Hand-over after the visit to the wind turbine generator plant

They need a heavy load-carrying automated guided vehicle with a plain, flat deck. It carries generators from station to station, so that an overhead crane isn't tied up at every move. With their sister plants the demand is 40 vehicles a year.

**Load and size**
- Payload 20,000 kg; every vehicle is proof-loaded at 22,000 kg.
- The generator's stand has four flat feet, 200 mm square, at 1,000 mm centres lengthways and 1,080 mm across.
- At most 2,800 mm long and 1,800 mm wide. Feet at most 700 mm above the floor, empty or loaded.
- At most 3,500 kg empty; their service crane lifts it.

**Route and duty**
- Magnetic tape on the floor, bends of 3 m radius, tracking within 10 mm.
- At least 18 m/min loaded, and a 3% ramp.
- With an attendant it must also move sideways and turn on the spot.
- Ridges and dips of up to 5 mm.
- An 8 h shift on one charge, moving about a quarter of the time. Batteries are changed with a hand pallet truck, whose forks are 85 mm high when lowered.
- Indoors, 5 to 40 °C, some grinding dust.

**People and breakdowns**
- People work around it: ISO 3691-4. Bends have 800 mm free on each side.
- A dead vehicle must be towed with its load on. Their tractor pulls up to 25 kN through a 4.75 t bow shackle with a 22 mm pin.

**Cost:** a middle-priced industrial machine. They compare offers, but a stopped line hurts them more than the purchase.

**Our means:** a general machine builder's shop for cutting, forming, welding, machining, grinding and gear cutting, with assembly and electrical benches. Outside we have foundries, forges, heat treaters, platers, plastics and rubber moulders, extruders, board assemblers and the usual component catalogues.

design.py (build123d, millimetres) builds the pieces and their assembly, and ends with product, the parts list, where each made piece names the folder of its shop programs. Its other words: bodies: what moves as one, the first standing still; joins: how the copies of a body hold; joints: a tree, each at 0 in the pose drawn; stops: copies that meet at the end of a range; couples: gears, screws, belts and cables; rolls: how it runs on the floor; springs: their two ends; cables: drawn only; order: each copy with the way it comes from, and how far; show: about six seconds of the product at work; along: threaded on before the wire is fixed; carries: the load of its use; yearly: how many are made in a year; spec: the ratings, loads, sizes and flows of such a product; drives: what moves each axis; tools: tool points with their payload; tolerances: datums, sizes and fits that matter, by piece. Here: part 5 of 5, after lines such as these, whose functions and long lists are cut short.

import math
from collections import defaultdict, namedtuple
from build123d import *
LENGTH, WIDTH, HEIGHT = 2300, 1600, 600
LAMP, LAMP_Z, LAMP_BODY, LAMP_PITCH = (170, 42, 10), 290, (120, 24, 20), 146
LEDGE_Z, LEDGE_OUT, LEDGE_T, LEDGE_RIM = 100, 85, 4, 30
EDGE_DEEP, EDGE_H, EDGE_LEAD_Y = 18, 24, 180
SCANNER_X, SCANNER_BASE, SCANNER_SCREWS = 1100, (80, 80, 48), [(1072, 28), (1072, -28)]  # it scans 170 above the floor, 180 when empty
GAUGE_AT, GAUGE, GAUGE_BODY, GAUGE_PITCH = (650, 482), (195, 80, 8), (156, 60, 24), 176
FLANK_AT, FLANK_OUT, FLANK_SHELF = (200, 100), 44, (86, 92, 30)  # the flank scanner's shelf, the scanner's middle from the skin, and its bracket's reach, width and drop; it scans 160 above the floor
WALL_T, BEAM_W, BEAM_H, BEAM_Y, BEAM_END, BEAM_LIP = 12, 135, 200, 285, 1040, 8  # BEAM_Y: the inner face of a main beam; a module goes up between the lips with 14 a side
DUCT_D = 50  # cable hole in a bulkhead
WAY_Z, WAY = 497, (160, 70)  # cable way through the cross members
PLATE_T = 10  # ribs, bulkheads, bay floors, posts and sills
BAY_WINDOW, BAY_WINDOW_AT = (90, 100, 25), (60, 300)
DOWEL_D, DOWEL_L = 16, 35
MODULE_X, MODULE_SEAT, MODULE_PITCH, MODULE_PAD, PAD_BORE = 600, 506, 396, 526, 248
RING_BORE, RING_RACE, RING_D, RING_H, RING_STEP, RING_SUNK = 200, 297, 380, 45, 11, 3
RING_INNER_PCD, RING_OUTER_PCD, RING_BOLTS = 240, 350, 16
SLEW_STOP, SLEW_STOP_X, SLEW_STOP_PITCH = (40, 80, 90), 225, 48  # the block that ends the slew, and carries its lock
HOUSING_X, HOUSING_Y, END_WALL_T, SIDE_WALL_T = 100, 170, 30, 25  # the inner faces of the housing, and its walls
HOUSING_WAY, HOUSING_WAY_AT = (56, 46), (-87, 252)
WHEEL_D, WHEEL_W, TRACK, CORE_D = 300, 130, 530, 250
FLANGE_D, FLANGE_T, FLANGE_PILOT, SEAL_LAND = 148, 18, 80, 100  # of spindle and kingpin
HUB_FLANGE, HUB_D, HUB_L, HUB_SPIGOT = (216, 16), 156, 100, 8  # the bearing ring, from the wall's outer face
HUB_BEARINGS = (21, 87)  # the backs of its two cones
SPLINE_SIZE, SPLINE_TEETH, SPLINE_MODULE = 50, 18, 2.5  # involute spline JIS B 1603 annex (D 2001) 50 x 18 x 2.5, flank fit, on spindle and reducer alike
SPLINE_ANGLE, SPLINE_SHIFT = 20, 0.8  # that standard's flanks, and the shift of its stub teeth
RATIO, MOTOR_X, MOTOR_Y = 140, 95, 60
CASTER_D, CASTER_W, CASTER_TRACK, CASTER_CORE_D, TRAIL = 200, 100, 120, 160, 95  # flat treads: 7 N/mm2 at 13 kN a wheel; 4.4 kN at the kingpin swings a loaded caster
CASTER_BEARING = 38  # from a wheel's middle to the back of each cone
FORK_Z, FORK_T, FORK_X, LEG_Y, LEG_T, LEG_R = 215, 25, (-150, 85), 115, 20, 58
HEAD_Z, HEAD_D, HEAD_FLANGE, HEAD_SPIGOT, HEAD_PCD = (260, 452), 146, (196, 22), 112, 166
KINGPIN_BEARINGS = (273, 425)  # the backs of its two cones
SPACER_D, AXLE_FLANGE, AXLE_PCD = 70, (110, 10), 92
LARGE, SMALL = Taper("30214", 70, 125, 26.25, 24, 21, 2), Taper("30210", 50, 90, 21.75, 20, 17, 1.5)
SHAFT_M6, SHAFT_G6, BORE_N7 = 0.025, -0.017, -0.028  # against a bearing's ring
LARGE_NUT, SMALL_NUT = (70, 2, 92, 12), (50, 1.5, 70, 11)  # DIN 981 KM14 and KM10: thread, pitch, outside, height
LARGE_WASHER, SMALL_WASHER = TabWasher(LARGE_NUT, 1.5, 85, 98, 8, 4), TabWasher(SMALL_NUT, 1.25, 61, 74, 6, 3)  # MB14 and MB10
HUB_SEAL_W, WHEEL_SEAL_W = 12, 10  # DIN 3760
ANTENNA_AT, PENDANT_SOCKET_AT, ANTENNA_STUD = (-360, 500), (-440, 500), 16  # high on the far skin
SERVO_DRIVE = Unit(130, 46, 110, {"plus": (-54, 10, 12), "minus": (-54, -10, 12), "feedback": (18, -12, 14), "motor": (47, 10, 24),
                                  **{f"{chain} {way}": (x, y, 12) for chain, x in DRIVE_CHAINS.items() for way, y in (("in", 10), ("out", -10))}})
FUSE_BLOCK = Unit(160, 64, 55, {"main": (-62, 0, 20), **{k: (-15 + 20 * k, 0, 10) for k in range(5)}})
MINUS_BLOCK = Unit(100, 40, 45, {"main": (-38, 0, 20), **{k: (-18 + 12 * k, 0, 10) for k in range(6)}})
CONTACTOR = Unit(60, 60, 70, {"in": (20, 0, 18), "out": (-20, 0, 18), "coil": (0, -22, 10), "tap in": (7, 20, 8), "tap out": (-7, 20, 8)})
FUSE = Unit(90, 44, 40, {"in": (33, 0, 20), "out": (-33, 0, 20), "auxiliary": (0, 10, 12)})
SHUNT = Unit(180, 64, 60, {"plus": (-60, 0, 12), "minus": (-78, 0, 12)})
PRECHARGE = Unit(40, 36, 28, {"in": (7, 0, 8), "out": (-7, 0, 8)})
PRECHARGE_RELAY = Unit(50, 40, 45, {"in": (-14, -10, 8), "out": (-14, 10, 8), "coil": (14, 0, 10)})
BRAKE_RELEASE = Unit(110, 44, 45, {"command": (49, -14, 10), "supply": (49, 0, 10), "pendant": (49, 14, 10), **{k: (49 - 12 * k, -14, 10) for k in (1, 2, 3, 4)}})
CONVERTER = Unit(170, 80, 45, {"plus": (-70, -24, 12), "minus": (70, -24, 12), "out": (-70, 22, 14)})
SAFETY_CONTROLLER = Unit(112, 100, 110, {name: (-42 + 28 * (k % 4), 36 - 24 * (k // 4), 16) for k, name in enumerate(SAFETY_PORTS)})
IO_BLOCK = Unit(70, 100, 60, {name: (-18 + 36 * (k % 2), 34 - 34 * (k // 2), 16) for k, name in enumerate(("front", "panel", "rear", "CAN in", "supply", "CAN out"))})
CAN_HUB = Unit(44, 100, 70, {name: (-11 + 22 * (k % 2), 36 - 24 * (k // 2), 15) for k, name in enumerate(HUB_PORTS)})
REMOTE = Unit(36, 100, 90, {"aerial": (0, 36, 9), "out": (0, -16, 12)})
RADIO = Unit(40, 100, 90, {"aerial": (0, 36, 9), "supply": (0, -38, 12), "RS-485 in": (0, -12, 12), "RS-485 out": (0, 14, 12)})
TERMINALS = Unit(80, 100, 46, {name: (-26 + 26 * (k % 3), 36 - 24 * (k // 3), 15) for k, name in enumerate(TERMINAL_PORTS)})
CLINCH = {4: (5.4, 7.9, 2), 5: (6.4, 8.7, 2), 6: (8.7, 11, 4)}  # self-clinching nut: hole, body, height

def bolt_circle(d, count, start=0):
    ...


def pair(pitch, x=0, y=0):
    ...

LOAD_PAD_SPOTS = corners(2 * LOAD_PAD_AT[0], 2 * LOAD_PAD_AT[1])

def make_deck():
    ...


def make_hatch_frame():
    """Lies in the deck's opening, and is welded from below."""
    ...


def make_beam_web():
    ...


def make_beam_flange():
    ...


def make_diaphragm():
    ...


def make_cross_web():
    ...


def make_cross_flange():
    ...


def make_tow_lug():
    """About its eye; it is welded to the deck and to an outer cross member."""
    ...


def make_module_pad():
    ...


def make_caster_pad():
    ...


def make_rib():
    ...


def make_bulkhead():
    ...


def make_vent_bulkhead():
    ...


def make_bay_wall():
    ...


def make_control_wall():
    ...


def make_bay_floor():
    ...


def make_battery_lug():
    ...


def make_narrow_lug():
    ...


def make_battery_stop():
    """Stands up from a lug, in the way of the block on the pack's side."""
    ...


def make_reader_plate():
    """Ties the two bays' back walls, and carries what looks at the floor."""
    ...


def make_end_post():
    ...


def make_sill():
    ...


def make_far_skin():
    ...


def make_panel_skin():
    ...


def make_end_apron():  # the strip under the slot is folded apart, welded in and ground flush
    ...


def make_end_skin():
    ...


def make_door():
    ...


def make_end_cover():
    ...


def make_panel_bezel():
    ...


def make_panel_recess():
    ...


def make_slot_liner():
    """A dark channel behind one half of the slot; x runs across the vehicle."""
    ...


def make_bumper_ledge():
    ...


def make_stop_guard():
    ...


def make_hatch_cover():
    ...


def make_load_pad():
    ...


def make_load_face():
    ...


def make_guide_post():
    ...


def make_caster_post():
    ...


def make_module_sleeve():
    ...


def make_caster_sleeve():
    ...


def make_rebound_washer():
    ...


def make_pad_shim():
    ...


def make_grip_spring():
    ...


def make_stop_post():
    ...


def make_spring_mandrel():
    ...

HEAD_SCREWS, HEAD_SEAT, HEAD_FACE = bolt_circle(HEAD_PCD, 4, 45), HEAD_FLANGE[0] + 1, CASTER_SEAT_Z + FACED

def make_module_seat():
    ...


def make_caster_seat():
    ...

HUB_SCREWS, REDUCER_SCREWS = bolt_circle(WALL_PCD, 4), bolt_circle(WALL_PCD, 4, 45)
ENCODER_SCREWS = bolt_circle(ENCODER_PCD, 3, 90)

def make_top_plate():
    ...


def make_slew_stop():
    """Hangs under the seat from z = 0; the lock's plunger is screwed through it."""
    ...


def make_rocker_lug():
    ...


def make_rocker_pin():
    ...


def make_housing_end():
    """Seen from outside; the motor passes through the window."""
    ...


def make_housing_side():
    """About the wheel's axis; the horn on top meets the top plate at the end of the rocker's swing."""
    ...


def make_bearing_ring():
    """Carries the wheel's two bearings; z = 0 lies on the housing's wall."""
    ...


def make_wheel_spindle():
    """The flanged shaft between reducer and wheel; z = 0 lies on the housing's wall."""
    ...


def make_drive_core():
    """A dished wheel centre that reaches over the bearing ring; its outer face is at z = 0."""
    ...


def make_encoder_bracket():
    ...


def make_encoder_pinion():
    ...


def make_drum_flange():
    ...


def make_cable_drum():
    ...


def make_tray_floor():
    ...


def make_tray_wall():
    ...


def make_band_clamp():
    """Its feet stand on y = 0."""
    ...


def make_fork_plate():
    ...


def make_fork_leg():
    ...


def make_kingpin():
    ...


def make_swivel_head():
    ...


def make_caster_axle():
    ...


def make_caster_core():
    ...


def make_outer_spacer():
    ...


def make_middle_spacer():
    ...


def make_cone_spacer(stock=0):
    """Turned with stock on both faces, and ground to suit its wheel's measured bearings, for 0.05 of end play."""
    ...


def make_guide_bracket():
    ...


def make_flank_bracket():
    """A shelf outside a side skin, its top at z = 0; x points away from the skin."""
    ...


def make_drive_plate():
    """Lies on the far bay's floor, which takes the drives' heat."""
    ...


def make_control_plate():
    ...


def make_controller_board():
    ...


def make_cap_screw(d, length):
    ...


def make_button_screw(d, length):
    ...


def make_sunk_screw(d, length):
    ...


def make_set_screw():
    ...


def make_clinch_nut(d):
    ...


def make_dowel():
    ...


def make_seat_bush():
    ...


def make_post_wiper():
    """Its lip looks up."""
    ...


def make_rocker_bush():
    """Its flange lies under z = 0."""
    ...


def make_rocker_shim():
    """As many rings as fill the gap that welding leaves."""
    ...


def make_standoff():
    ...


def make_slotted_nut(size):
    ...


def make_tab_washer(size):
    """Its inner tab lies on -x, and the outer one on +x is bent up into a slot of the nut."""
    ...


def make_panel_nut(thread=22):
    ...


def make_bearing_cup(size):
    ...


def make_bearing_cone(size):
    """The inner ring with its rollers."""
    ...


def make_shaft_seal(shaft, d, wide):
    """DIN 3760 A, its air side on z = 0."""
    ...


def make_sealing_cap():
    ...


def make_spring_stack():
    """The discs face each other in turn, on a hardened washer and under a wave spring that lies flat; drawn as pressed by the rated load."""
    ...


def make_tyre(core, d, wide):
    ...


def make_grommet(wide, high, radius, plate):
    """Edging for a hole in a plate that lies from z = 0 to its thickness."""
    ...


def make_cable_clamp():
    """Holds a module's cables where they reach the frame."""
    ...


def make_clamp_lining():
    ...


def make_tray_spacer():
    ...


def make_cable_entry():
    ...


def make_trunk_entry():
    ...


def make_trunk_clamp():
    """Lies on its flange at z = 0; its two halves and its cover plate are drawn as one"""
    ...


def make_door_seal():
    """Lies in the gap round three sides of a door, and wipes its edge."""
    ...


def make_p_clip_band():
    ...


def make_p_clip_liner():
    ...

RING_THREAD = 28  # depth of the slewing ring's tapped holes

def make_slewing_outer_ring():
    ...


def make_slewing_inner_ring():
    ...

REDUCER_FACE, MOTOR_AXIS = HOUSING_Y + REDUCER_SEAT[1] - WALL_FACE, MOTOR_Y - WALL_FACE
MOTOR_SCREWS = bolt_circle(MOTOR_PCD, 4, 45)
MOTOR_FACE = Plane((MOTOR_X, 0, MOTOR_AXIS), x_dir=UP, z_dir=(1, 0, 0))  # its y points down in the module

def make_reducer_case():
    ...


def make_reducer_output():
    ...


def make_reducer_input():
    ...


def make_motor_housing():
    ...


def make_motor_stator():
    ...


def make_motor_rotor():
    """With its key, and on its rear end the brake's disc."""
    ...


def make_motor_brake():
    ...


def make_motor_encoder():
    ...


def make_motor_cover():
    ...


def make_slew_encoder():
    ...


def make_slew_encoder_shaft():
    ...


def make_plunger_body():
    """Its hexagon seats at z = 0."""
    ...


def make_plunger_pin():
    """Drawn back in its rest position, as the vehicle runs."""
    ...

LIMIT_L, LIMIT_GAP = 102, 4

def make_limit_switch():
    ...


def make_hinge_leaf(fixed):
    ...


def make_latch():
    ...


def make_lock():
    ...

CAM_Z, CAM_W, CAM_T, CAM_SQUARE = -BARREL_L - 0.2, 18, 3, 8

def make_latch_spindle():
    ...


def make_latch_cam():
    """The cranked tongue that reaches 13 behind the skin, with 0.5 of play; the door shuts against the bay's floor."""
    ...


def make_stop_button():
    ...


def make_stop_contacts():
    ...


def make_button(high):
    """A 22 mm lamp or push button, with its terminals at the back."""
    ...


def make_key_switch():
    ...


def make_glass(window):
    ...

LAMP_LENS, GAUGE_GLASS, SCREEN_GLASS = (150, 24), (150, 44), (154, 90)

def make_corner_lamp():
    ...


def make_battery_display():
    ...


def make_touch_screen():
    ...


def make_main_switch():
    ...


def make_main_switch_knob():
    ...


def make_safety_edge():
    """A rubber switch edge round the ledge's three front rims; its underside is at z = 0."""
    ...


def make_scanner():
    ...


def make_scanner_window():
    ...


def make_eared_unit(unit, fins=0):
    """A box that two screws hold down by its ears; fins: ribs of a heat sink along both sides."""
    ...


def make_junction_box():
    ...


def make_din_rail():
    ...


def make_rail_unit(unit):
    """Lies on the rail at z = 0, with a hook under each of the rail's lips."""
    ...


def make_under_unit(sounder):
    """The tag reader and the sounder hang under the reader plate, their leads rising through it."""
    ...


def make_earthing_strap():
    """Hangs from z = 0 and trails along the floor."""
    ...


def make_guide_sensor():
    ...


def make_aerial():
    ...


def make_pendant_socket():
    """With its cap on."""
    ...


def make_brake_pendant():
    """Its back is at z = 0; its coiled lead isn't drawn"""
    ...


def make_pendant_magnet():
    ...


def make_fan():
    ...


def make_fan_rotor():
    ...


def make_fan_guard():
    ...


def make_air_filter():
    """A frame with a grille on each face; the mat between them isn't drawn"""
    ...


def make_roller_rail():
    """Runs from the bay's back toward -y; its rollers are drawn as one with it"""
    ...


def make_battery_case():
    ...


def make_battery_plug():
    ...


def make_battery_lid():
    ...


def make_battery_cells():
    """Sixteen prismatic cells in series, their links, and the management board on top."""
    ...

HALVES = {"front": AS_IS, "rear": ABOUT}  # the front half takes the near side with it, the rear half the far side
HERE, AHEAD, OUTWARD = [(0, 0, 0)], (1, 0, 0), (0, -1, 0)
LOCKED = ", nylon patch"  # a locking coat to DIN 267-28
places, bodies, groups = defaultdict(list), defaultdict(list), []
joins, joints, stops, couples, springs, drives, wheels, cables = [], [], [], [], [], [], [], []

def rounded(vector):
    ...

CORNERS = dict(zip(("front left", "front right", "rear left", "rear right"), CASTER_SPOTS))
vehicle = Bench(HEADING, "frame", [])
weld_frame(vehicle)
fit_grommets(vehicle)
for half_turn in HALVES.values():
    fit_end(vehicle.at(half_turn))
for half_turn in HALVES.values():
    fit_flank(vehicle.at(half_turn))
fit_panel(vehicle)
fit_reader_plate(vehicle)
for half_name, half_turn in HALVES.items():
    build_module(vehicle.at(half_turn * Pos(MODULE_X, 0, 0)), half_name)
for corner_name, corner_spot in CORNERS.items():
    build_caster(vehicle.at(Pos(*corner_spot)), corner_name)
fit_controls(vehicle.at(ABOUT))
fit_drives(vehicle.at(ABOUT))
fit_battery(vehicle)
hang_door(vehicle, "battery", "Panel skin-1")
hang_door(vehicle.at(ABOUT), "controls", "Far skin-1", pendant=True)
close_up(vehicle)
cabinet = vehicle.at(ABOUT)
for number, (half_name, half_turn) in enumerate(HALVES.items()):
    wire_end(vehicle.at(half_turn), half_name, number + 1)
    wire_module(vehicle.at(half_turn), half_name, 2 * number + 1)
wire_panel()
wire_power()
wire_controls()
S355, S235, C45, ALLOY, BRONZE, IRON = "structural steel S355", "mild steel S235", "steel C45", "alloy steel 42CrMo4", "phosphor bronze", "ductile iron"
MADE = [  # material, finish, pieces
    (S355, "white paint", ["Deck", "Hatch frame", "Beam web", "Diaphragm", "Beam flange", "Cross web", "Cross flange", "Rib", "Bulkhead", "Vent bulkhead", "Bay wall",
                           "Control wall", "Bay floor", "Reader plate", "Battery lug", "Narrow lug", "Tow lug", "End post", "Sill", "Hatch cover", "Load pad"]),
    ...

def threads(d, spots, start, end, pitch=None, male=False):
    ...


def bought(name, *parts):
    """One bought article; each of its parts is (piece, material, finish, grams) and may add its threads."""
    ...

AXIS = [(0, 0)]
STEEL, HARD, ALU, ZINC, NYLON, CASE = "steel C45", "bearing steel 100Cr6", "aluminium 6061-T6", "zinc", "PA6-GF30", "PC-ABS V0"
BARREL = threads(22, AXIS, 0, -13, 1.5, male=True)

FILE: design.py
MOTOR_TAPS = [tap | {end: rounded(MOTOR_FACE.from_local_coords(tuple(tap[end]))) for end in ("from", "to")} for tap in threads(8, MOTOR_SCREWS, 0, -16)]
STANDARDS = {"Cap screw": "ISO4762", "Button screw": "ISO7380", "Countersunk screw": "ISO10642", "Set screw": "ISO4026"}
BOUGHT = {
    **{piece: {"bought": piece.replace(kind, standard).removesuffix(LOCKED)} for piece in places for kind, standard in STANDARDS.items() if piece.startswith(kind)},
    **{f"Clinch nut M{d}": {"bought": f"CLINCH M{d}"} for d in CLINCH},
    "Dowel": {"bought": f"ISO2338 {DOWEL_D}x{DOWEL_L}"},
    **bought("countersunk socket screw M16 x 45, 10.9", ("Countersunk screw M16x45" + LOCKED, STEEL, "blackened steel", 82, threads(16, AXIS, -8.8, -45, male=True))),
    **bought("countersunk socket screw M20 x 40, 10.9", ("Countersunk screw M20x40" + LOCKED, STEEL, "blackened steel", 125, threads(20, AXIS, -10.2, -40, male=True))),
    **bought("self-lubricating bronze bush with graphite plugs, 63 x 75 x 40", ("Seat bush", BRONZE, "bronze", 410)),
    **bought("self-lubricating flanged bronze bush with graphite plugs, 50 x 60 x 35, flange 75 x 5", ("Rocker bush", BRONZE, "bronze", 310)),
    **bought("metal-cased rod wiper 63 x 75 x 7, nbr", ("Post wiper", "rubber NBR", "black rubber", 18)),
    **bought("shim rings DIN 988 50 x 62, a pack to suit", ("Rocker shim", STEEL, "steel", 23)),
    **bought("shim washers 17 x 40, a pack to suit", ("Pad shim", STEEL, "steel", 16)),
    **bought("heavy index plunger M24 x 2, hardened pin 16, travel 16, with rest position", ("Plunger body", STEEL, "blackened steel", 110, threads(24, AXIS, -1.2, -SLEW_STOP[0], 2, male=True)),
             ("Plunger pin", STEEL, "black plastic", 130)),
    **bought("tab washer DIN 5406 MB14", ("Tab washer MB14", "steel DC01", "steel", 32)),
    **bought("tab washer DIN 5406 MB10", ("Tab washer MB10", "steel DC01", "steel", 16)),
    **bought("slotted nut DIN 981 KM14, M70 x 2", ("Slotted nut KM14", STEEL, "steel", 240, threads(70, AXIS, 0, LARGE_NUT[3], 2))),
    **bought("slotted nut DIN 981 KM10, M50 x 1.5", ("Slotted nut KM10", STEEL, "steel", 145, threads(50, AXIS, 0, SMALL_NUT[3], 1.5))),
    **bought("panel nut M22 x 1.5", ("Panel nut", ZINC, "zinc steel", 8, threads(22, AXIS, 0, 5, 1.5))),
    **bought("lock nut M18 x 1", ("Switch nut", "brass C360", "nickel", 8, threads(18, AXIS, 0, 5, 1))),
    **bought("brass board pillar M3, 10 high, with stud", ("Standoff", "brass C360", "brass", 2.2, threads(3, AXIS, -0.75, -5, male=True) + threads(3, AXIS, 10, 4))),
    **bought("taper roller bearing 30214, 70 x 125 x 26.25", ("Bearing 30214 cup", HARD, "ground steel", 412), ("Bearing 30214 cone", HARD, "ground steel", 838)),
    **bought("taper roller bearing 30210, 50 x 90 x 21.75", ("Bearing 30210 cup", HARD, "ground steel", 178), ("Bearing 30210 cone", HARD, "ground steel", 362)),
    **bought("rotary shaft seal 100 x 125 x 12, type A, nbr", ("Hub seal", "rubber NBR", "black rubber", 105)),
    **bought("rotary shaft seal 70 x 90 x 10, type A, nbr", ("Wheel seal", "rubber NBR", "black rubber", 55)),
    **bought("bore sealing cap 90 x 8, nbr", ("Sealing cap", "rubber NBR", "black rubber", 60)),
    **bought("disc spring stack, 10 x DIN 2093 B 125 x 64 x 5 in series, with a washer and a wave spring, 96 free, 12.5 kN at 80", ("Spring stack", "spring steel", "blackened steel", 4000)),
    **bought("polyurethane tread 300 x 130, 25 thick, 95 Shore A, cast on the core", ("Drive tyre", "TPU", "#b5541e plastic", 3280)),
    **bought("polyurethane tread 200 x 100, 20 thick, 95 Shore A, cast on the core", ("Caster tyre", "TPU", "#b5541e plastic", 1300)),
    **bought("four-point ball slewing ring bearing 200 x 396 x 56, 130 outer teeth of module 3, sealed",
             ("Slewing inner ring", ALLOY, "steel", 13500, threads(16, bolt_circle(RING_INNER_PCD, RING_BOLTS), RING_STEP + RING_H, RING_STEP + RING_H - RING_THREAD - 3)),
             ("Slewing outer ring", ALLOY, "steel", 15200, threads(16, bolt_circle(RING_OUTER_PCD, RING_BOLTS, 180 / RING_BOLTS), 0, RING_THREAD + 3))),
    **bought(f"right-angle bevel planetary gearbox {RATIO}:1, 800 N m rated and 1600 peak, with a floating output, its bore splined JIS D 2001 {SPLINE_SIZE} x {SPLINE_TEETH} x {SPLINE_MODULE}, {SPLINE_ANGLE} degree flank fit",
             ("Reducer case", "cast iron", "blue paint", 23000, threads(12, REDUCER_SCREWS, REDUCER_FACE, REDUCER_FACE - 20) + MOTOR_TAPS),
             ("Reducer output", ALLOY, "steel", 2600), ("Reducer input", ALLOY, "steel", 500)),
    **bought("servo motor 48 V 1.5 kW 3000 rpm 4.8 N m, 110 flange, IP65, with spring-applied brake 24 V 8 N m, sin-cos safety encoder and highly flexible, torsion-rated TPE flying leads",
             ("Motor housing", ALU, "black paint", 1700), ("Motor stator", "electrical steel M270-35A", "copper", 3500), ("Motor rotor", STEEL, "steel", 2600),
             ("Motor brake", STEEL, "zinc steel", 2000), ("Motor encoder", NYLON, "black plastic", 100), ("Motor cover", ALU, "black paint", 210)),
    **bought("multi-turn absolute safety encoder 24 V, PL d, CANopen Safety, 58 mm clamping flange", ("Slew encoder", ALU, "aluminium", 330, threads(4, ENCODER_SCREWS, 0, 8)),
             ("Slew encoder shaft", "stainless steel 303", "steel", 33)),
    **bought("inductive proximity switch M18 x 1, 24 V, 8 mm range", ("Limit switch", "brass C360", "nickel", 90, threads(18, AXIS, 0, LIMIT_L - 6, 1, male=True))),
    **bought("surface hinge 40 x 40, countersunk M5", ("Hinge frame leaf", ZINC, "light grey paint", 24), ("Hinge door leaf", ZINC, "light grey paint", 24)),
    **bought("quarter-turn latch with finger pull and detent, M22 x 1.5", ("Latch", ZINC, "black paint", 130, BARREL), ("Latch spindle", ZINC, "black paint", 18, threads(5, AXIS, CAM_Z - CAM_T + 0.2, CAM_Z + 8))),
    **bought("quarter-turn lock with detent, M22 x 1.5", ("Lock", ZINC, "chrome", 45, BARREL), ("Lock spindle", ZINC, "black paint", 18, threads(5, AXIS, CAM_Z - CAM_T + 0.2, CAM_Z + 8))),
    **bought("cranked cam for quarter-turn latch, 53 long, 8 square", ("Latch cam", S235, "zinc steel", 28)),
    **bought("emergency stop button 22 mm, 40 mm head, twist release, with clip-on contact block 2 NC, 24 V 6 A", ("Stop button", NYLON, "dark red plastic", 55, BARREL),
             ("Stop contacts", NYLON, "black plastic", 30)),
    **bought("LED signal lamp 22 mm, 24 V 0.5 W", ("Pilot lamp", "PC", "dark grey plastic", 20, BARREL)),
    **bought("push button 22 mm, 24 V, 1 NO", ("Push button", NYLON, "dark grey plastic", 30, BARREL)),
    **bought("key switch 22 mm, 24 V, manual and automatic", ("Key switch", ZINC, "black plastic", 60, BARREL)),
    **bought("LED corner lamp 24 V 3 W, 170 x 42, brass inserts M4", ("Corner lamp", "ABS", "grey plastic", 110, threads(4, pair(LAMP_PITCH), 0, 6.5)), ("Lamp lens", "PC", "light grey plastic", 9)),
    **bought("battery charge display 24 V 2 W, CAN, brass inserts M4", ("Battery display", "ABS", "black plastic", 240, threads(4, pair(GAUGE_PITCH), 0, 6.5)), ("Display glass", "glass", "#202830 plastic", 33)),
    **bought("7 inch touch screen 24 V 6 W, RS-485", ("Touch screen", "ABS", "black plastic", 600), ("Screen glass", "glass", "#203040 plastic", 70)),
    **bought("battery isolator switch 48 V 300 A, with shrouded terminals", ("Main switch", NYLON, "black plastic", 420), ("Main switch knob", NYLON, "dark red plastic", 40)),
    **bought("rubber safety switch edge 24 x 18, two channels, self-adhesive", ("Safety edge", "rubber EPDM", "black rubber", 620)),
    **bought("safety laser scanner 24 V 4 W, 270 degrees, 3 m, with switched protective and warning fields", ("Scanner", ALU, "black paint", 430, threads(6, [(x - SCANNER_X, y) for x, y in SCANNER_SCREWS], 0, 14)),
             ("Scanner window", "PC", "black plastic", 150)),
    **bought("magnetic guide sensor 24 V 1 W, 16 points, CAN", ("Guide sensor", ALU, "black paint", 300)),
    **bought("RFID tag reader 24 V 2 W, CAN", ("Tag reader", "PBT-GF30", "black plastic", 260)),
    **bought("antistatic earthing strap 25 x 3, conductive rubber", ("Earthing strap", "rubber NBR", "black rubber", 16)),
    **bought("voice sounder 24 V 5 W", ("Sounder", "ABS", "black plastic", 200)),
    **bought("puck aerial with two leads, Wi-Fi and 868 MHz, M22 stud", ("Aerial", "ASA", "black plastic", 90, threads(22, AXIS, 0, -ANTENNA_STUD, 1.5, male=True))),
    **bought("axial fan 120 x 120 x 38, 24 V 7 W, 185 m3/h", ("Fan", "PBT-GF30", "black plastic", 180), ("Fan rotor", "PBT-GF30", "black plastic", 124)),
    **bought("wire finger guard for a 120 mm fan", ("Fan guard", S235, "nickel", 45)),
    **bought("air filter cassette for a 120 mm fan, G3 mat, IP54", ("Air filter", "ABS", "grey plastic", 70)),
    **bought("roller rail 40 x 22 x 400, steel rollers of 18, 150 kg", ("Roller rail", S235, "zinc steel", 1250)),
    **bought("battery plug 48 V 320 A, with pilot and CAN contacts", ("Battery plug", NYLON, "grey plastic", 520)),
    **bought("LiFePO4 battery pack 48 V 300 Ah with management board on CAN, protection, thermistors and a 300 A fuse",
             ("Battery case", S235, "dark blue paint", 19000), ("Battery lid", S235, "dark blue paint", 5200), ("Battery cells", ALU, "blue plastic", 92000)),
    **bought("servo drive 48 V, 40 A rated, 100 A peak, CANopen Safety, with safe torque off, safe stop 1 and safely limited speed", ("Servo drive", ALU, "black paint", 900)),
    **bought("covered fuse block 300 A, 1 + 5 ways, with BS 88 fuses for 150 V DC and 25 kA: four of 63 A, one of 20 A", ("Fuse block", NYLON, "black plastic", 750)),
    **bought("covered power distribution block 400 A, 1 + 6 ways", ("Minus block", NYLON, "grey plastic", 420)),
    **bought("sealed DC contactor 48 V 300 A with mirror contact, coil 24 V with suppressor", ("Contactor", NYLON, "black plastic", 450)),
    **bought("covered fuse holder with 250 A 80 V main fuse and 15 A auxiliary fuse", ("Main fuse", NYLON, "black plastic", 220)),
    **bought("shunt regulator 60 V 500 W with braking resistor and thermal cut-out", ("Shunt regulator", ALU, "aluminium", 1100)),
    **bought("precharge resistor 22 ohm 50 W, metal clad", ("Precharge resistor", ALU, "aluminium", 70)),
    **bought("precharge relay 80 V 10 A with force-guided contacts and a 3 A fuse, coil 24 V", ("Precharge relay", NYLON, "black plastic", 110)),
    **bought("brake relay unit 24 V 6 A for four brakes, with two force-guided relays, suppressors, and a changeover to a pendant", ("Brake release", CASE, "grey plastic", 260)),
    **bought("brake release pendant with hold-to-run button, a switch for each of four brakes, its own fused 24 V 2 Ah NiMH pack, 5 m lead and a pot magnet on its back",
             ("Brake pendant", CASE, "yellow plastic", 850), ("Pendant magnet", "ferrite magnet", "zinc steel", 100)),
    **bought("panel socket M22 x 1.5 with cap, 8 poles, 24 V 5 A, IP67", ("Pendant socket", ZINC, "nickel", 45, threads(22, AXIS, 0, -ANTENNA_STUD, 1.5, male=True))),
    **bought("twin clamp DIN 3015-3 for 2 x 12, with cover plate", ("Trunk clamp", "PP", "black plastic", 45)),
    **bought("sensor distribution box 24 V, 12 x M12 sockets wired through to two 19-pole M23 trunk plugs, IP67", ("Junction box", NYLON, "dark grey plastic", 480)),
    **bought("DC-DC converter 48 V to 24 V, 15 A", ("Converter", ALU, "aluminium", 800)),
    **bought("top hat rail EN 60715 35 x 7.5, 450 long", ("DIN rail", S235, "zinc steel", 160)),
    **bought("modular safety controller 24 V, PL e, 32 inputs, 8 safe outputs, two switch edge inputs, CANopen Safety", ("Safety controller", CASE, "yellow plastic", 780)),
    **bought("safety radio remote receiver 24 V, 868 MHz, PL d, for a hold-to-run handset", ("Remote receiver", CASE, "yellow plastic", 260)),
    **bought("CANopen I/O block 24 V, 16 inputs and 16 outputs", ("I/O block", CASE, "light grey plastic", 240)),
    **bought("CAN hub 24 V 3 W, with five isolated branches that also feed their devices", ("CAN hub", CASE, "light grey plastic", 200)),
    **bought("Wi-Fi radio client 24 V 5 W, RS-485 in and through", ("Radio client", CASE, "dark grey plastic", 280)),
    **{piece: {"bought": f"rubber edge grommet for {hole}", "material": "rubber EPDM", "finish": "black rubber", "grams": grams, "flexible": True} for piece, hole, grams in (
        ("Window grommet", "90 x 100 in 10 mm plate", 21), ("Way grommet", "160 x 70 in 12 mm plate", 28), ("Bulkhead grommet", "50 in 10 mm plate", 9),
        ("Housing grommet", "56 x 46 in 30 mm plate", 21))},
    **{piece: {"bought": f"slit rubber cable entry insert for {hole}", "material": "rubber EPDM", "finish": "black rubber", "grams": grams, "flexible": True} for piece, hole, grams in (
        ("Cable clamp", "160 x 70, seven holes", 150), ("Cable entry", "350 x 34, twenty holes", 140), ("Trunk entry", "250 x 34, ten holes", 100))},
    **bought("self-adhesive solid rubber strip 12 x 2, 85 long", ("Clamp lining", "rubber EPDM", "black rubber", 2.5)),
    **bought("aluminium round spacer M6 x 20, plain, outside 12", ("Tray spacer", ALU, "aluminium", 4.4)),
    **bought("self-adhesive foam rubber sealing strip 4 x 3, 1.4 m", ("Door seal", "rubber EPDM", "black rubber", 9)),
    "P-clip band": {"bought": "P-clip 14 mm, band 12 wide, rubber-lined steel, M5", "material": "zinc steel", "finish": "zinc steel", "grams": 6.3},
    "P-clip liner": {"bought": "P-clip 14 mm, band 12 wide, rubber-lined steel, M5", "material": "rubber", "finish": "black rubber", "grams": 1.5, "flexible": True},
    **bought("row of fused spring terminals 24 V 20 A", ("Terminal row", CASE, "grey plastic", 260)),
}


if __name__ == "__main__":
    assembly = Compound(children=[
        *[at * piece for piece in [make_deck()] for at in places["Deck"]],  # Deck
        *[at * piece for piece in [make_hatch_frame()] for at in places["Hatch frame"]],  # Hatch frame
        *[at * piece for piece in [make_module_pad()] for at in places["Module pad"]],  # Module pad
        *[at * piece for piece in [make_beam_web()] for at in places["Beam web"]],  # Beam web
        *[at * piece for piece in [make_cross_web()] for at in places["Cross web"]],  # Cross web
        *[at * piece for piece in [make_diaphragm()] for at in places["Diaphragm"]],  # Diaphragm
        *[at * piece for piece in [make_caster_pad()] for at in places["Caster pad"]],  # Caster pad
        *[at * piece for piece in [make_beam_flange()] for at in places["Beam flange"]],  # Beam flange
        *[at * piece for piece in [make_rib()] for at in places["Rib"]],  # Rib
        *[at * piece for piece in [make_bulkhead()] for at in places["Bulkhead"]],  # Bulkhead
        *[at * piece for piece in [make_vent_bulkhead()] for at in places["Vent bulkhead"]],  # Vent bulkhead
        *[at * piece for piece in [make_bay_wall()] for at in places["Bay wall"]],  # Bay wall
        *[at * piece for piece in [make_control_wall()] for at in places["Control wall"]],  # Control wall
        *[at * piece for piece in [make_bay_floor()] for at in places["Bay floor"]],  # Bay floor
        *[at * piece for piece in [make_reader_plate()] for at in places["Reader plate"]],  # Reader plate
        *[at * piece for piece in [make_end_post()] for at in places["End post"]],  # End post
        *[at * piece for piece in [make_battery_lug()] for at in places["Battery lug"]],  # Battery lug
        *[at * piece for piece in [make_narrow_lug()] for at in places["Narrow lug"]],  # Narrow lug
        *[at * piece for piece in [make_tow_lug()] for at in places["Tow lug"]],  # Tow lug
        *[at * piece for piece in [make_cross_flange()] for at in places["Cross flange"]],  # Cross flange
        *[at * piece for piece in [make_sill()] for at in places["Sill"]],  # Sill
        *[at * piece for piece in [make_panel_skin()] for at in places["Panel skin"]],  # Panel skin
        *[at * piece for piece in [make_clinch_nut(5)] for at in places["Clinch nut M5"]],  # Clinch nut M5
        *[at * piece for piece in [make_clinch_nut(6)] for at in places["Clinch nut M6"]],  # Clinch nut M6
        *[at * piece for piece in [make_end_skin()] for at in places["End skin"]],  # End skin
        *[at * piece for piece in [make_end_apron()] for at in places["End apron"]],  # End apron
        *[at * piece for piece in [make_far_skin()] for at in places["Far skin"]],  # Far skin
        *[at * piece for piece in [make_grommet(*BAY_WINDOW, PLATE_T)] for at in places["Window grommet"]],  # Window grommet
        *[at * piece for piece in [make_cable_clamp()] for at in places["Cable clamp"]],  # Cable clamp
        *[at * piece for piece in [make_cable_entry()] for at in places["Cable entry"]],  # Cable entry
        *[at * piece for piece in [make_trunk_entry()] for at in places["Trunk entry"]],  # Trunk entry
        *[at * piece for piece in [make_grommet(*WAY, WAY[1] / 2, WALL_T)] for at in places["Way grommet"]],  # Way grommet
        *[at * piece for piece in [make_trunk_clamp()] for at in places["Trunk clamp"]],  # Trunk clamp
        *[at * piece for piece in [make_grommet(DUCT_D, DUCT_D, DUCT_D / 2, PLATE_T)] for at in places["Bulkhead grommet"]],  # Bulkhead grommet
        *[at * piece for piece in [make_p_clip_band()] for at in places["P-clip band"]],  # P-clip band
        *[at * piece for piece in [make_p_clip_liner()] for at in places["P-clip liner"]],  # P-clip liner
        *[at * piece for piece in [make_junction_box()] for at in places["Junction box"]],  # Junction box
        *[at * piece for piece in [make_scanner()] for at in places["Scanner"]],  # Scanner
        *[at * piece for piece in [make_scanner_window()] for at in places["Scanner window"]],  # Scanner window
        *[at * piece for piece in [make_slot_liner()] for at in places["Slot liner"]],  # Slot liner
        *[at * piece for piece in [make_button(12)] for at in places["Pilot lamp"]],  # Pilot lamp
        *[at * piece for piece in [make_panel_nut()] for at in places["Panel nut"]],  # Panel nut
        *[at * piece for piece in [make_stop_guard()] for at in places["Stop guard"]],  # Stop guard
        *[at * piece for piece in [make_stop_button()] for at in places["Stop button"]],  # Stop button
        *[at * piece for piece in [make_stop_contacts()] for at in places["Stop contacts"]],  # Stop contacts
        *[at * piece for piece in [make_corner_lamp()] for at in places["Corner lamp"]],  # Corner lamp
        *[at * piece for piece in [make_glass(LAMP_LENS)] for at in places["Lamp lens"]],  # Lamp lens
        *[at * piece for piece in [make_bumper_ledge()] for at in places["Bumper ledge"]],  # Bumper ledge
        *[at * piece for piece in [make_safety_edge()] for at in places["Safety edge"]],  # Safety edge
        *[at * piece for piece in [make_guide_bracket()] for at in places["Guide bracket"]],  # Guide bracket
        *[at * piece for piece in [make_flank_bracket()] for at in places["Flank bracket"]],  # Flank bracket
        *[at * piece for piece in [make_guide_sensor()] for at in places["Guide sensor"]],  # Guide sensor
        *[at * piece for piece in [make_battery_display()] for at in places["Battery display"]],  # Battery display
        *[at * piece for piece in [make_glass(GAUGE_GLASS)] for at in places["Display glass"]],  # Display glass
        *[at * piece for piece in [make_panel_bezel()] for at in places["Panel bezel"]],  # Panel bezel
        *[at * piece for piece in [make_panel_recess()] for at in places["Panel recess"]],  # Panel recess
        *[at * piece for piece in [make_clinch_nut(4)] for at in places["Clinch nut M4"]],  # Clinch nut M4
        *[at * piece for piece in [make_touch_screen()] for at in places["Touch screen"]],  # Touch screen
        *[at * piece for piece in [make_glass(SCREEN_GLASS)] for at in places["Screen glass"]],  # Screen glass
        *[at * piece for piece in [make_button(14)] for at in places["Push button"]],  # Push button
        *[at * piece for piece in [make_key_switch()] for at in places["Key switch"]],  # Key switch
        *[at * piece for piece in [make_main_switch()] for at in places["Main switch"]],  # Main switch
        *[at * piece for piece in [make_main_switch_knob()] for at in places["Main switch knob"]],  # Main switch knob
        *[at * piece for piece in [make_drive_plate()] for at in places["Drive plate"]],  # Drive plate
        *[at * piece for piece in [make_eared_unit(SERVO_DRIVE, fins=9)] for at in places["Servo drive"]],  # Servo drive
        *[at * piece for piece in [make_eared_unit(FUSE_BLOCK)] for at in places["Fuse block"]],  # Fuse block
        *[at * piece for piece in [make_eared_unit(MINUS_BLOCK)] for at in places["Minus block"]],  # Minus block
        *[at * piece for piece in [make_eared_unit(CONTACTOR)] for at in places["Contactor"]],  # Contactor
        *[at * piece for piece in [make_eared_unit(FUSE)] for at in places["Main fuse"]],  # Main fuse
        *[at * piece for piece in [make_eared_unit(SHUNT, fins=12)] for at in places["Shunt regulator"]],  # Shunt regulator
        *[at * piece for piece in [make_eared_unit(PRECHARGE)] for at in places["Precharge resistor"]],  # Precharge resistor
        *[at * piece for piece in [make_eared_unit(PRECHARGE_RELAY)] for at in places["Precharge relay"]],  # Precharge relay
        *[at * piece for piece in [make_eared_unit(BRAKE_RELEASE)] for at in places["Brake release"]],  # Brake release
        *[at * piece for piece in [make_air_filter()] for at in places["Air filter"]],  # Air filter
        *[at * piece for piece in [make_fan()] for at in places["Fan"]],  # Fan
        *[at * piece for piece in [make_fan_rotor()] for at in places["Fan rotor"]],  # Fan rotor
        *[at * piece for piece in [make_fan_guard()] for at in places["Fan guard"]],  # Fan guard
        *[at * piece for piece in [make_under_unit(sounder=False)] for at in places["Tag reader"]],  # Tag reader
        *[at * piece for piece in [make_under_unit(sounder=True)] for at in places["Sounder"]],  # Sounder
        *[at * piece for piece in [make_earthing_strap()] for at in places["Earthing strap"]],  # Earthing strap
        *[at * piece for piece in [make_module_seat()] for at in places["Module seat"]],  # Module seat
        *[at * piece for piece in [make_module_sleeve()] for at in places["Module sleeve"]],  # Module sleeve
        *[at * piece for piece in [make_caster_sleeve()] for at in places["Caster sleeve"]],  # Caster sleeve
        *[at * piece for piece in [make_seat_bush()] for at in places["Seat bush"]],  # Seat bush
        *[at * piece for piece in [make_post_wiper()] for at in places["Post wiper"]],  # Post wiper
        *[at * piece for piece in [make_grip_spring()] for at in places["Grip spring"]],  # Grip spring
        *[at * piece for piece in [make_guide_post()] for at in places["Guide post"]],  # Guide post
        *[at * piece for piece in [make_caster_post()] for at in places["Caster post"]],  # Caster post
        *[at * piece for piece in [make_rebound_washer()] for at in places["Rebound washer"]],  # Rebound washer
        *[at * piece for piece in [make_pad_shim()] for at in places["Pad shim"]],  # Pad shim
        *[at * piece for piece in [make_spring_mandrel()] for at in places["Spring mandrel"]],  # Spring mandrel
        *[at * piece for piece in [make_spring_stack()] for at in places["Spring stack"]],  # Spring stack
        *[at * piece for piece in [make_encoder_bracket()] for at in places["Encoder bracket"]],  # Encoder bracket
        *[at * piece for piece in [make_slew_encoder()] for at in places["Slew encoder"]],  # Slew encoder
        *[at * piece for piece in [make_slew_encoder_shaft()] for at in places["Slew encoder shaft"]],  # Slew encoder shaft
        *[at * piece for piece in [make_encoder_pinion()] for at in places["Encoder pinion"]],  # Encoder pinion
        *[at * piece for piece in [make_set_screw()] for at in places["Set screw M5x10, nylon patch"]],  # Set screw M5x10, nylon patch
        *[at * piece for piece in [make_slewing_inner_ring()] for at in places["Slewing inner ring"]],  # Slewing inner ring
        *[at * piece for piece in [make_slewing_outer_ring()] for at in places["Slewing outer ring"]],  # Slewing outer ring
        *[at * piece for piece in [make_stop_post()] for at in places["Stop post"]],  # Stop post
        *[at * piece for piece in [make_slew_stop()] for at in places["Slew stop"]],  # Slew stop
        *[at * piece for piece in [make_plunger_body()] for at in places["Plunger body"]],  # Plunger body
        *[at * piece for piece in [make_plunger_pin()] for at in places["Plunger pin"]],  # Plunger pin
        *[at * piece for piece in [make_limit_switch()] for at in places["Limit switch"]],  # Limit switch
        *[at * piece for piece in [make_panel_nut(18)] for at in places["Switch nut"]],  # Switch nut
        *[at * piece for piece in [make_top_plate()] for at in places["Top plate"]],  # Top plate
        *[at * piece for piece in [make_rocker_lug()] for at in places["Rocker lug"]],  # Rocker lug
        *[at * piece for piece in [make_housing_side()] for at in places["Housing side"]],  # Housing side
        *[at * piece for piece in [make_housing_end()] for at in places["Housing end"]],  # Housing end
        *[at * piece for piece in [make_rocker_bush()] for at in places["Rocker bush"]],  # Rocker bush
        *[at * piece for piece in [make_rocker_shim()] for at in places["Rocker shim"]],  # Rocker shim
        *[at * piece for piece in [make_grommet(*HOUSING_WAY, HOUSING_WAY[1] / 2, END_WALL_T)] for at in places["Housing grommet"]],  # Housing grommet
        *[at * piece for piece in [make_reducer_case()] for at in places["Reducer case"]],  # Reducer case
        *[at * piece for piece in [make_reducer_output()] for at in places["Reducer output"]],  # Reducer output
        *[at * piece for piece in [make_reducer_input()] for at in places["Reducer input"]],  # Reducer input
        *[at * piece for piece in [make_bearing_ring()] for at in places["Bearing ring"]],  # Bearing ring
        *[at * piece for piece in [make_bearing_cup(LARGE)] for at in places["Bearing 30214 cup"]],  # Bearing 30214 cup
        *[at * piece for piece in [make_bearing_cone(LARGE)] for at in places["Bearing 30214 cone"]],  # Bearing 30214 cone

        *[at * piece for piece in [make_shaft_seal(SEAL_LAND, LARGE.d, HUB_SEAL_W)] for at in places["Hub seal"]],  # Hub seal
        *[at * piece for piece in [make_wheel_spindle()] for at in places["Wheel spindle"]],  # Wheel spindle
        *[at * piece for piece in [make_slotted_nut(LARGE_NUT)] for at in places["Slotted nut KM14"]],  # Slotted nut KM14
        *[at * piece for piece in [make_tab_washer(LARGE_WASHER)] for at in places["Tab washer MB14"]],  # Tab washer MB14
        *[at * piece for piece in [make_tab_washer(SMALL_WASHER)] for at in places["Tab washer MB10"]],  # Tab washer MB10
        *[at * piece for piece in [make_motor_housing()] for at in places["Motor housing"]],  # Motor housing
        *[at * piece for piece in [make_motor_stator()] for at in places["Motor stator"]],  # Motor stator
        *[at * piece for piece in [make_motor_rotor()] for at in places["Motor rotor"]],  # Motor rotor
        *[at * piece for piece in [make_motor_brake()] for at in places["Motor brake"]],  # Motor brake
        *[at * piece for piece in [make_motor_encoder()] for at in places["Motor encoder"]],  # Motor encoder
        *[at * piece for piece in [make_motor_cover()] for at in places["Motor cover"]],  # Motor cover
        *[at * piece for piece in [make_drive_core()] for at in places["Drive core"]],  # Drive core
        *[at * piece for piece in [make_tyre(CORE_D, WHEEL_D, WHEEL_W)] for at in places["Drive tyre"]],  # Drive tyre
        *[at * piece for piece in [make_rocker_pin()] for at in places["Rocker pin"]],  # Rocker pin
        *[at * piece for piece in [make_drum_flange()] for at in places["Drum flange"]],  # Drum flange
        *[at * piece for piece in [make_cable_drum()] for at in places["Cable drum"]],  # Cable drum
        *[at * piece for piece in [make_tray_floor()] for at in places["Tray floor"]],  # Tray floor
        *[at * piece for piece in [make_tray_wall()] for at in places["Tray wall"]],  # Tray wall
        *[at * piece for piece in [make_tray_spacer()] for at in places["Tray spacer"]],  # Tray spacer
        *[at * piece for piece in [make_band_clamp()] for at in places["Band clamp"]],  # Band clamp
        *[at * piece for piece in [make_clamp_lining()] for at in places["Clamp lining"]],  # Clamp lining
        *[at * piece for piece in [make_fork_plate()] for at in places["Fork plate"]],  # Fork plate
        *[at * piece for piece in [make_fork_leg()] for at in places["Fork leg"]],  # Fork leg
        *[at * piece for piece in [make_kingpin()] for at in places["Kingpin"]],  # Kingpin
        *[at * piece for piece in [make_middle_spacer()] for at in places["Middle spacer"]],  # Middle spacer
        *[at * piece for piece in [make_caster_core()] for at in places["Caster core"]],  # Caster core
        *[at * piece for piece in [make_tyre(CASTER_CORE_D, CASTER_D, CASTER_W)] for at in places["Caster tyre"]],  # Caster tyre
        *[at * piece for piece in [make_bearing_cup(SMALL)] for at in places["Bearing 30210 cup"]],  # Bearing 30210 cup
        *[at * piece for piece in [make_bearing_cone(SMALL)] for at in places["Bearing 30210 cone"]],  # Bearing 30210 cone
        *[at * piece for piece in [make_cone_spacer()] for at in places["Cone spacer"]],  # Cone spacer
        *[at * piece for piece in [make_shaft_seal(SPACER_D, SMALL.d, WHEEL_SEAL_W)] for at in places["Wheel seal"]],  # Wheel seal
        *[at * piece for piece in [make_outer_spacer()] for at in places["Outer spacer"]],  # Outer spacer
        *[at * piece for piece in [make_caster_axle()] for at in places["Caster axle"]],  # Caster axle
        *[at * piece for piece in [make_slotted_nut(SMALL_NUT)] for at in places["Slotted nut KM10"]],  # Slotted nut KM10
        *[at * piece for piece in [make_swivel_head()] for at in places["Swivel head"]],  # Swivel head
        *[at * piece for piece in [make_sealing_cap()] for at in places["Sealing cap"]],  # Sealing cap
        *[at * piece for piece in [make_caster_seat()] for at in places["Caster seat"]],  # Caster seat
        *[at * piece for piece in [make_control_plate()] for at in places["Control plate"]],  # Control plate
        *[at * piece for piece in [make_eared_unit(CONVERTER)] for at in places["Converter"]],  # Converter
        *[at * piece for piece in [make_din_rail()] for at in places["DIN rail"]],  # DIN rail
        *[at * piece for piece in [make_rail_unit(SAFETY_CONTROLLER)] for at in places["Safety controller"]],  # Safety controller
        *[at * piece for piece in [make_rail_unit(REMOTE)] for at in places["Remote receiver"]],  # Remote receiver
        *[at * piece for piece in [make_rail_unit(IO_BLOCK)] for at in places["I/O block"]],  # I/O block
        *[at * piece for piece in [make_rail_unit(CAN_HUB)] for at in places["CAN hub"]],  # CAN hub
        *[at * piece for piece in [make_rail_unit(RADIO)] for at in places["Radio client"]],  # Radio client
        *[at * piece for piece in [make_rail_unit(TERMINALS)] for at in places["Terminal row"]],  # Terminal row
        *[at * piece for piece in [make_standoff()] for at in places["Standoff"]],  # Standoff
        *[at * piece for piece in [make_controller_board()] for at in places["Controller board"]],  # Controller board
        *[at * piece for piece in [make_aerial()] for at in places["Aerial"]],  # Aerial
        *[at * piece for piece in [make_pendant_socket()] for at in places["Pendant socket"]],  # Pendant socket
        *[at * piece for piece in [make_brake_pendant()] for at in places["Brake pendant"]],  # Brake pendant
        *[at * piece for piece in [make_pendant_magnet()] for at in places["Pendant magnet"]],  # Pendant magnet
        *[at * piece for piece in [make_roller_rail()] for at in places["Roller rail"]],  # Roller rail
        *[at * piece for piece in [make_battery_case()] for at in places["Battery case"]],  # Battery case
        *[at * piece for piece in [make_battery_cells()] for at in places["Battery cells"]],  # Battery cells
        *[at * piece for piece in [make_battery_lid()] for at in places["Battery lid"]],  # Battery lid
        *[at * piece for piece in [make_battery_stop()] for at in places["Battery stop"]],  # Battery stop
        *[at * piece for piece in [make_battery_plug()] for at in places["Battery plug"]],  # Battery plug
        *[at * piece for piece in [make_door_seal()] for at in places["Door seal"]],  # Door seal
        *[at * piece for piece in [make_door()] for at in places["Door"]],  # Door
        *[at * piece for piece in [make_hinge_leaf(fixed=True)] for at in places["Hinge frame leaf"]],  # Hinge frame leaf
        *[at * piece for piece in [make_hinge_leaf(fixed=False)] for at in places["Hinge door leaf"]],  # Hinge door leaf
        *[at * piece for piece in [make_latch()] for at in places["Latch"]],  # Latch
        *[at * piece for piece in [make_latch_spindle()] for at in places["Latch spindle"]],  # Latch spindle
        *[at * piece for piece in [make_latch_cam()] for at in places["Latch cam"]],  # Latch cam
        *[at * piece for piece in [make_lock()] for at in places["Lock"]],  # Lock
        *[at * piece for piece in [make_latch_spindle()] for at in places["Lock spindle"]],  # Lock spindle
        *[at * piece for piece in [make_end_cover()] for at in places["End cover"]],  # End cover
        *[at * piece for piece in [make_hatch_cover()] for at in places["Hatch cover"]],  # Hatch cover
        *[at * piece for piece in [make_dowel()] for at in places["Dowel"]],  # Dowel
        *[at * piece for piece in [make_load_pad()] for at in places["Load pad"]],  # Load pad
        *[at * piece for piece in [make_load_face()] for at in places["Load face"]],  # Load face
        *[at * piece for piece in [make_button_screw(4, 8)] for at in places["Button screw M4x8, nylon patch"]],  # Button screw M4x8, nylon patch
        *[at * piece for piece in [make_button_screw(4, 10)] for at in places["Button screw M4x10, nylon patch"]],  # Button screw M4x10, nylon patch
        *[at * piece for piece in [make_button_screw(4, 12)] for at in places["Button screw M4x12, nylon patch"]],  # Button screw M4x12, nylon patch
        *[at * piece for piece in [make_button_screw(5, 8)] for at in places["Button screw M5x8, nylon patch"]],  # Button screw M5x8, nylon patch
        *[at * piece for piece in [make_button_screw(5, 10)] for at in places["Button screw M5x10, nylon patch"]],  # Button screw M5x10, nylon patch
        *[at * piece for piece in [make_button_screw(6, 10)] for at in places["Button screw M6x10, nylon patch"]],  # Button screw M6x10, nylon patch
        *[at * piece for piece in [make_button_screw(6, 12)] for at in places["Button screw M6x12, nylon patch"]],  # Button screw M6x12, nylon patch
        *[at * piece for piece in [make_cap_screw(3, 6)] for at in places["Cap screw M3x6, nylon patch"]],  # Cap screw M3x6, nylon patch
        *[at * piece for piece in [make_cap_screw(4, 20)] for at in places["Cap screw M4x20"]],  # Cap screw M4x20
        *[at * piece for piece in [make_cap_screw(4, 60)] for at in places["Cap screw M4x60"]],  # Cap screw M4x60
        *[at * piece for piece in [make_cap_screw(5, 6)] for at in places["Cap screw M5x6, nylon patch"]],  # Cap screw M5x6, nylon patch
        *[at * piece for piece in [make_cap_screw(5, 8)] for at in places["Cap screw M5x8, nylon patch"]],  # Cap screw M5x8, nylon patch
        *[at * piece for piece in [make_cap_screw(5, 12)] for at in places["Cap screw M5x12, nylon patch"]],  # Cap screw M5x12, nylon patch
        *[at * piece for piece in [make_cap_screw(5, 25)] for at in places["Cap screw M5x25"]],  # Cap screw M5x25
        *[at * piece for piece in [make_cap_screw(6, 12)] for at in places["Cap screw M6x12, nylon patch"]],  # Cap screw M6x12, nylon patch
        *[at * piece for piece in [make_cap_screw(6, 16)] for at in places["Cap screw M6x16, nylon patch"]],  # Cap screw M6x16, nylon patch
        *[at * piece for piece in [make_cap_screw(6, 20)] for at in places["Cap screw M6x20"]],  # Cap screw M6x20
        *[at * piece for piece in [make_cap_screw(6, 35)] for at in places["Cap screw M6x35"]],  # Cap screw M6x35
        *[at * piece for piece in [make_cap_screw(6, 40)] for at in places["Cap screw M6x40"]],  # Cap screw M6x40
        *[at * piece for piece in [make_cap_screw(8, 16)] for at in places["Cap screw M8x16, nylon patch"]],  # Cap screw M8x16, nylon patch
        *[at * piece for piece in [make_cap_screw(8, 25)] for at in places["Cap screw M8x25"]],  # Cap screw M8x25
        *[at * piece for piece in [make_cap_screw(10, 16)] for at in places["Cap screw M10x16, nylon patch"]],  # Cap screw M10x16, nylon patch
        *[at * piece for piece in [make_cap_screw(10, 20)] for at in places["Cap screw M10x20, nylon patch"]],  # Cap screw M10x20, nylon patch
        *[at * piece for piece in [make_cap_screw(12, 35)] for at in places["Cap screw M12x35, nylon patch"]],  # Cap screw M12x35, nylon patch
        *[at * piece for piece in [make_cap_screw(12, 55)] for at in places["Cap screw M12x55"]],  # Cap screw M12x55
        *[at * piece for piece in [make_cap_screw(14, 30)] for at in places["Cap screw M14x30, nylon patch"]],  # Cap screw M14x30, nylon patch
        *[at * piece for piece in [make_cap_screw(14, 40)] for at in places["Cap screw M14x40, nylon patch"]],  # Cap screw M14x40, nylon patch
        *[at * piece for piece in [make_cap_screw(16, 30)] for at in places["Cap screw M16x30, nylon patch"]],  # Cap screw M16x30, nylon patch
        *[at * piece for piece in [make_cap_screw(16, 55)] for at in places["Cap screw M16x55"]],  # Cap screw M16x55
        *[at * piece for piece in [make_cap_screw(16, 60)] for at in places["Cap screw M16x60"]],  # Cap screw M16x60
        *[at * piece for piece in [make_cap_screw(16, 65)] for at in places["Cap screw M16x65"]],  # Cap screw M16x65
        *[at * piece for piece in [make_cap_screw(16, 90)] for at in places["Cap screw M16x90"]],  # Cap screw M16x90
        *[at * piece for piece in [make_sunk_screw(4, 25)] for at in places["Countersunk screw M4x25"]],  # Countersunk screw M4x25
        *[at * piece for piece in [make_sunk_screw(5, 10)] for at in places["Countersunk screw M5x10, nylon patch"]],  # Countersunk screw M5x10, nylon patch
        *[at * piece for piece in [make_sunk_screw(6, 16)] for at in places["Countersunk screw M6x16, nylon patch"]],  # Countersunk screw M6x16, nylon patch
        *[at * piece for piece in [make_sunk_screw(12, 30)] for at in places["Countersunk screw M12x30, nylon patch"]],  # Countersunk screw M12x30, nylon patch
        *[at * piece for piece in [make_sunk_screw(16, 45)] for at in places["Countersunk screw M16x45, nylon patch"]],  # Countersunk screw M16x45, nylon patch
        *[at * piece for piece in [make_sunk_screw(20, 40)] for at in places["Countersunk screw M20x40, nylon patch"]],  # Countersunk screw M20x40, nylon patch
    ])

PAYLOAD_KG = 20000
STEER = 15  # degrees: the most in automatic running; the tape's bends, of 3 m radius, take 11
CURVE_SPEED, DOCKING_SPEED, MANUAL_SPEED = 0.3, 0.03, 0.08  # m/s, each a safely limited speed
TURN_Y = MODULE_X / math.tan(math.radians(STEER))  # the centre of that curve
CURVE = {f"{end} slew": sign * STEER for end, sign in zip(HALVES, (1, -1))} | {f"{name} caster swivel": round(math.degrees(math.atan2(x, TURN_Y - y))) for name, (x, y) in CORNERS.items()}
SHIFT = dict.fromkeys(CURVE, 90)  # sideways, by hand
OVER_JOINT = {end: {f"{end} seat": 8, f"{end} rocker": 1.3} for end in HALVES}


def seats(grade, shoulder, *rounds, position=0.03):
    """Bearing seats (diameter, z) in line, held about their drawn size; the first one and its shoulder (diameter, z) are the datums."""
    spots = [[d / 2, 0, z] for d, z in (shoulder, *rounds)]
    return {"general": "ISO 2768-mK", "datums": spots[:2], "features": [{"at": at, "size": grade, "position": position, "ra": 0.8} for at in spots[1:]]}


product = {
    "name": "20 t automated guided vehicle (AGV)",
    "yearly": 40,
    "pieces": {piece: {"folder": piece.lower().replace(" ", "_"), "material": material, "finish": finish} for material, finish, pieces in MADE for piece in pieces} | BOUGHT,
    "bodies": dict(bodies),
    "joins": joins,
    "joints": joints,
    "stops": stops,
    "couples": couples,
    "springs": springs,
    "drives": drives,
    "rolls": {"along": vehicle.way(AHEAD), "wheels": wheels},
    "tools": [{"on": "Deck-1", "at": [0, 0, HEIGHT], "payload_kg": PAYLOAD_KG}],
    "carries": [{"on": [f"Load pad-{k + 1}" for k in range(len(LOAD_PAD_SPOTS))], "newtons": round(PAYLOAD_KG * 9.81)}],
    # 48 V rail, 140 A rated and 280 A peak: battery (300 A fuse inside), its plug, main switch, 250 A fuse, two contactors in series and the fuse block,
    #   on 50 mm2; minus returns from its block. Each servo drive has 10 mm2 behind 63 A, the shunt regulator 2.5 mm2 behind 20 A. For 2 s before the
    #   second contactor closes, the fused precharge relay bridges it through the resistor; that relay is open at all other times.
    # Motors: each servo drive has one orange cable (4 x 6 mm2, 75 A peak) and one green for the encoder.
    # Brakes: each has a grey cable of its own (24 V 1 A) from the brake relay unit, which a safe output of the safety controller switches.
    # Across the slew: a module's six leads are torsion-rated, bundle-stranded TPE cable, good for 90 degrees a metre each way and a radius of 5 diameters moving, 3 fixed.
    #   Between the drum's clamp and the tray's they wind from 1.6 to 2.4 turns, so the slew bends them and doesn't twist them.
    # 24 V rail, 15 A: the converter takes 48 V from the 15 A auxiliary fuse and feeds the fused terminal row; from there the board, safety controller,
    #   I/O block, CAN hub, radio, brake relay unit (6 A) and the drives' grey chain, and by the trunks every sensor, lamp and button. The board makes
    #   its own 5 V and 3.3 V. A supply cable carries no signal.
    # Towing: the pendant is plugged into the socket on the far side. That moves all four brakes from the vehicle's supply to the pendant's own cells, and
    #   forbids travel. A driver walks beside and holds its button; let go, the brakes shut. With one brake left shut a pull swings its module, until the
    #   plunger drops in and locks it straight or crosswise. Plunger and tow lug lie behind the end cover.
    # Safety, yellow, two channels each: the controller has an input of its own for each end's stop buttons, scanner, flank scanner and switch edge (8.2 kohm), by that
    #   end's yellow trunk, which also takes the scanners their field selection. The panel's yellow trunk brings it the key switch and the reset button, and
    #   a lead from the battery's plug the charging pilot, which forbids all travel. It reads both slew encoders, the drives' safe speeds and the remote.
    #   Scanner: the warning field slows the vehicle; the protective field gives a safe stop 1. With its modules straight it goes on by itself 2 s after
    #   the field is clear; in a curve it waits for the reset button, so that someone looks along its flanks first.
    #   Stop button or switch edge: safe stop 1, torque off and brakes shut, then both contactors drop (24 V 0.5 A each); the reset button restarts it
    #   only if their mirror contacts and the precharge relay's have opened.
    #   Automatic running is end first, with the modules within STEER. Beyond 2 degrees the speed is CURVE_SPEED, with lamps and sounder on, and each flank's
    #   scanner gives a safe stop 1 for anyone within 300 of the skin: a flank then moves sideways at 0.15 m/s and swings out 190 at most, and the route
    #   keeps 500 free beyond that (ISO 3691-4). On straights the flank scanners do the same within 150 of the skin, as they stand 86 proud themselves.
    #   Fields are cut back only for docking, at DOCKING_SPEED: 4 to switch, 3 in 0.1 s of reaction and 0.4 of braking are within the edge's 9 of travel.
    #   Wider angles, to shift or spin, need the key at manual and a driver beside it who holds the remote's button, at MANUAL_SPEED.
    # CAN, violet: board, I/O block, hub, safety controller and the four drives in a chain. The hub has a branch, with 24 V, for each guide sensor, the tag
    #   reader, the battery display and the pack's management board.
    # I/O block, by three grey trunks: limit switches and push buttons in; pilot lamps, corner lamps and the touch screen's 24 V out. The board's outputs reach
    #   fan and sounder by the terminal row.
    # RS-485, grey: from the board's serial plug to the radio, and from its second socket to the touch screen.
    "cables": cables,
    "order": vehicle.steps,
    "tolerances": {
        "Wheel spindle": seats("js6", (SEAL_LAND - 10, HUB_BEARINGS[1]), (LARGE.bore + SHAFT_M6, HUB_BEARINGS[1] - 12)),
        "Kingpin": seats("js6", (SEAL_LAND - 10, KINGPIN_BEARINGS[0]), (LARGE.bore + SHAFT_M6, KINGPIN_BEARINGS[0] + 12), (SMALL.bore + SHAFT_M6, KINGPIN_BEARINGS[1] - 12)),
        "Bearing ring": seats("JS7", (HUB_FLANGE[0] - 6, 0), (LARGE.d + BORE_N7, HUB_BEARINGS[0] + 12), (LARGE.d + BORE_N7, HUB_BEARINGS[1] - 12)),
        "Swivel head": seats("JS7", (HEAD_FLANGE[0] - 6, HEAD_FACE), (LARGE.d + BORE_N7, KINGPIN_BEARINGS[0] + 12), (SMALL.d + BORE_N7, KINGPIN_BEARINGS[1] - 12), position=0.05),
        "Caster axle": seats("js6", (AXLE_FLANGE[0] - 6, LEG_Y + LEG_T), (SMALL.bore + SHAFT_G6, CASTER_TRACK / 2)),  # 50 g6
        "Caster core": seats("JS7", (SMALL.d - 4, CASTER_BEARING - SMALL.width), *[(SMALL.d + BORE_N7, side * (CASTER_BEARING - 12)) for side in (1, -1)]),  # 90 N7
        "together": [["Deck", "Load pad"]],
    },
    "show": [
        {"move": {"roll": 400} | OVER_JOINT["front"], "seconds": 0.8},
        {"move": {"roll": 1200} | dict.fromkeys(OVER_JOINT["front"], 0) | OVER_JOINT["rear"], "seconds": 1.2},
        {"move": {"roll": 1500} | dict.fromkeys(OVER_JOINT["rear"], 0), "seconds": 0.6},
        {"move": CURVE, "seconds": 0.6},
        {"move": SHIFT, "seconds": 1},
        {"move": dict.fromkeys(CURVE, 0), "seconds": 1},
        {"move": {"battery latch": 90, "battery lock": 90}, "seconds": 0.3},
        {"move": {"battery door": 110}, "seconds": 0.9},
    ],
    "spec": {"size": [WIDTH + 2 * FLANK_SHELF[0], LENGTH + 2 * (LEDGE_OUT + EDGE_DEEP), None], "grams": 3_000_000,
             "volts": 48, "watts": 1500, "run_hours": 8},  # watts: the mean of a shift, mostly spent standing at stations
}
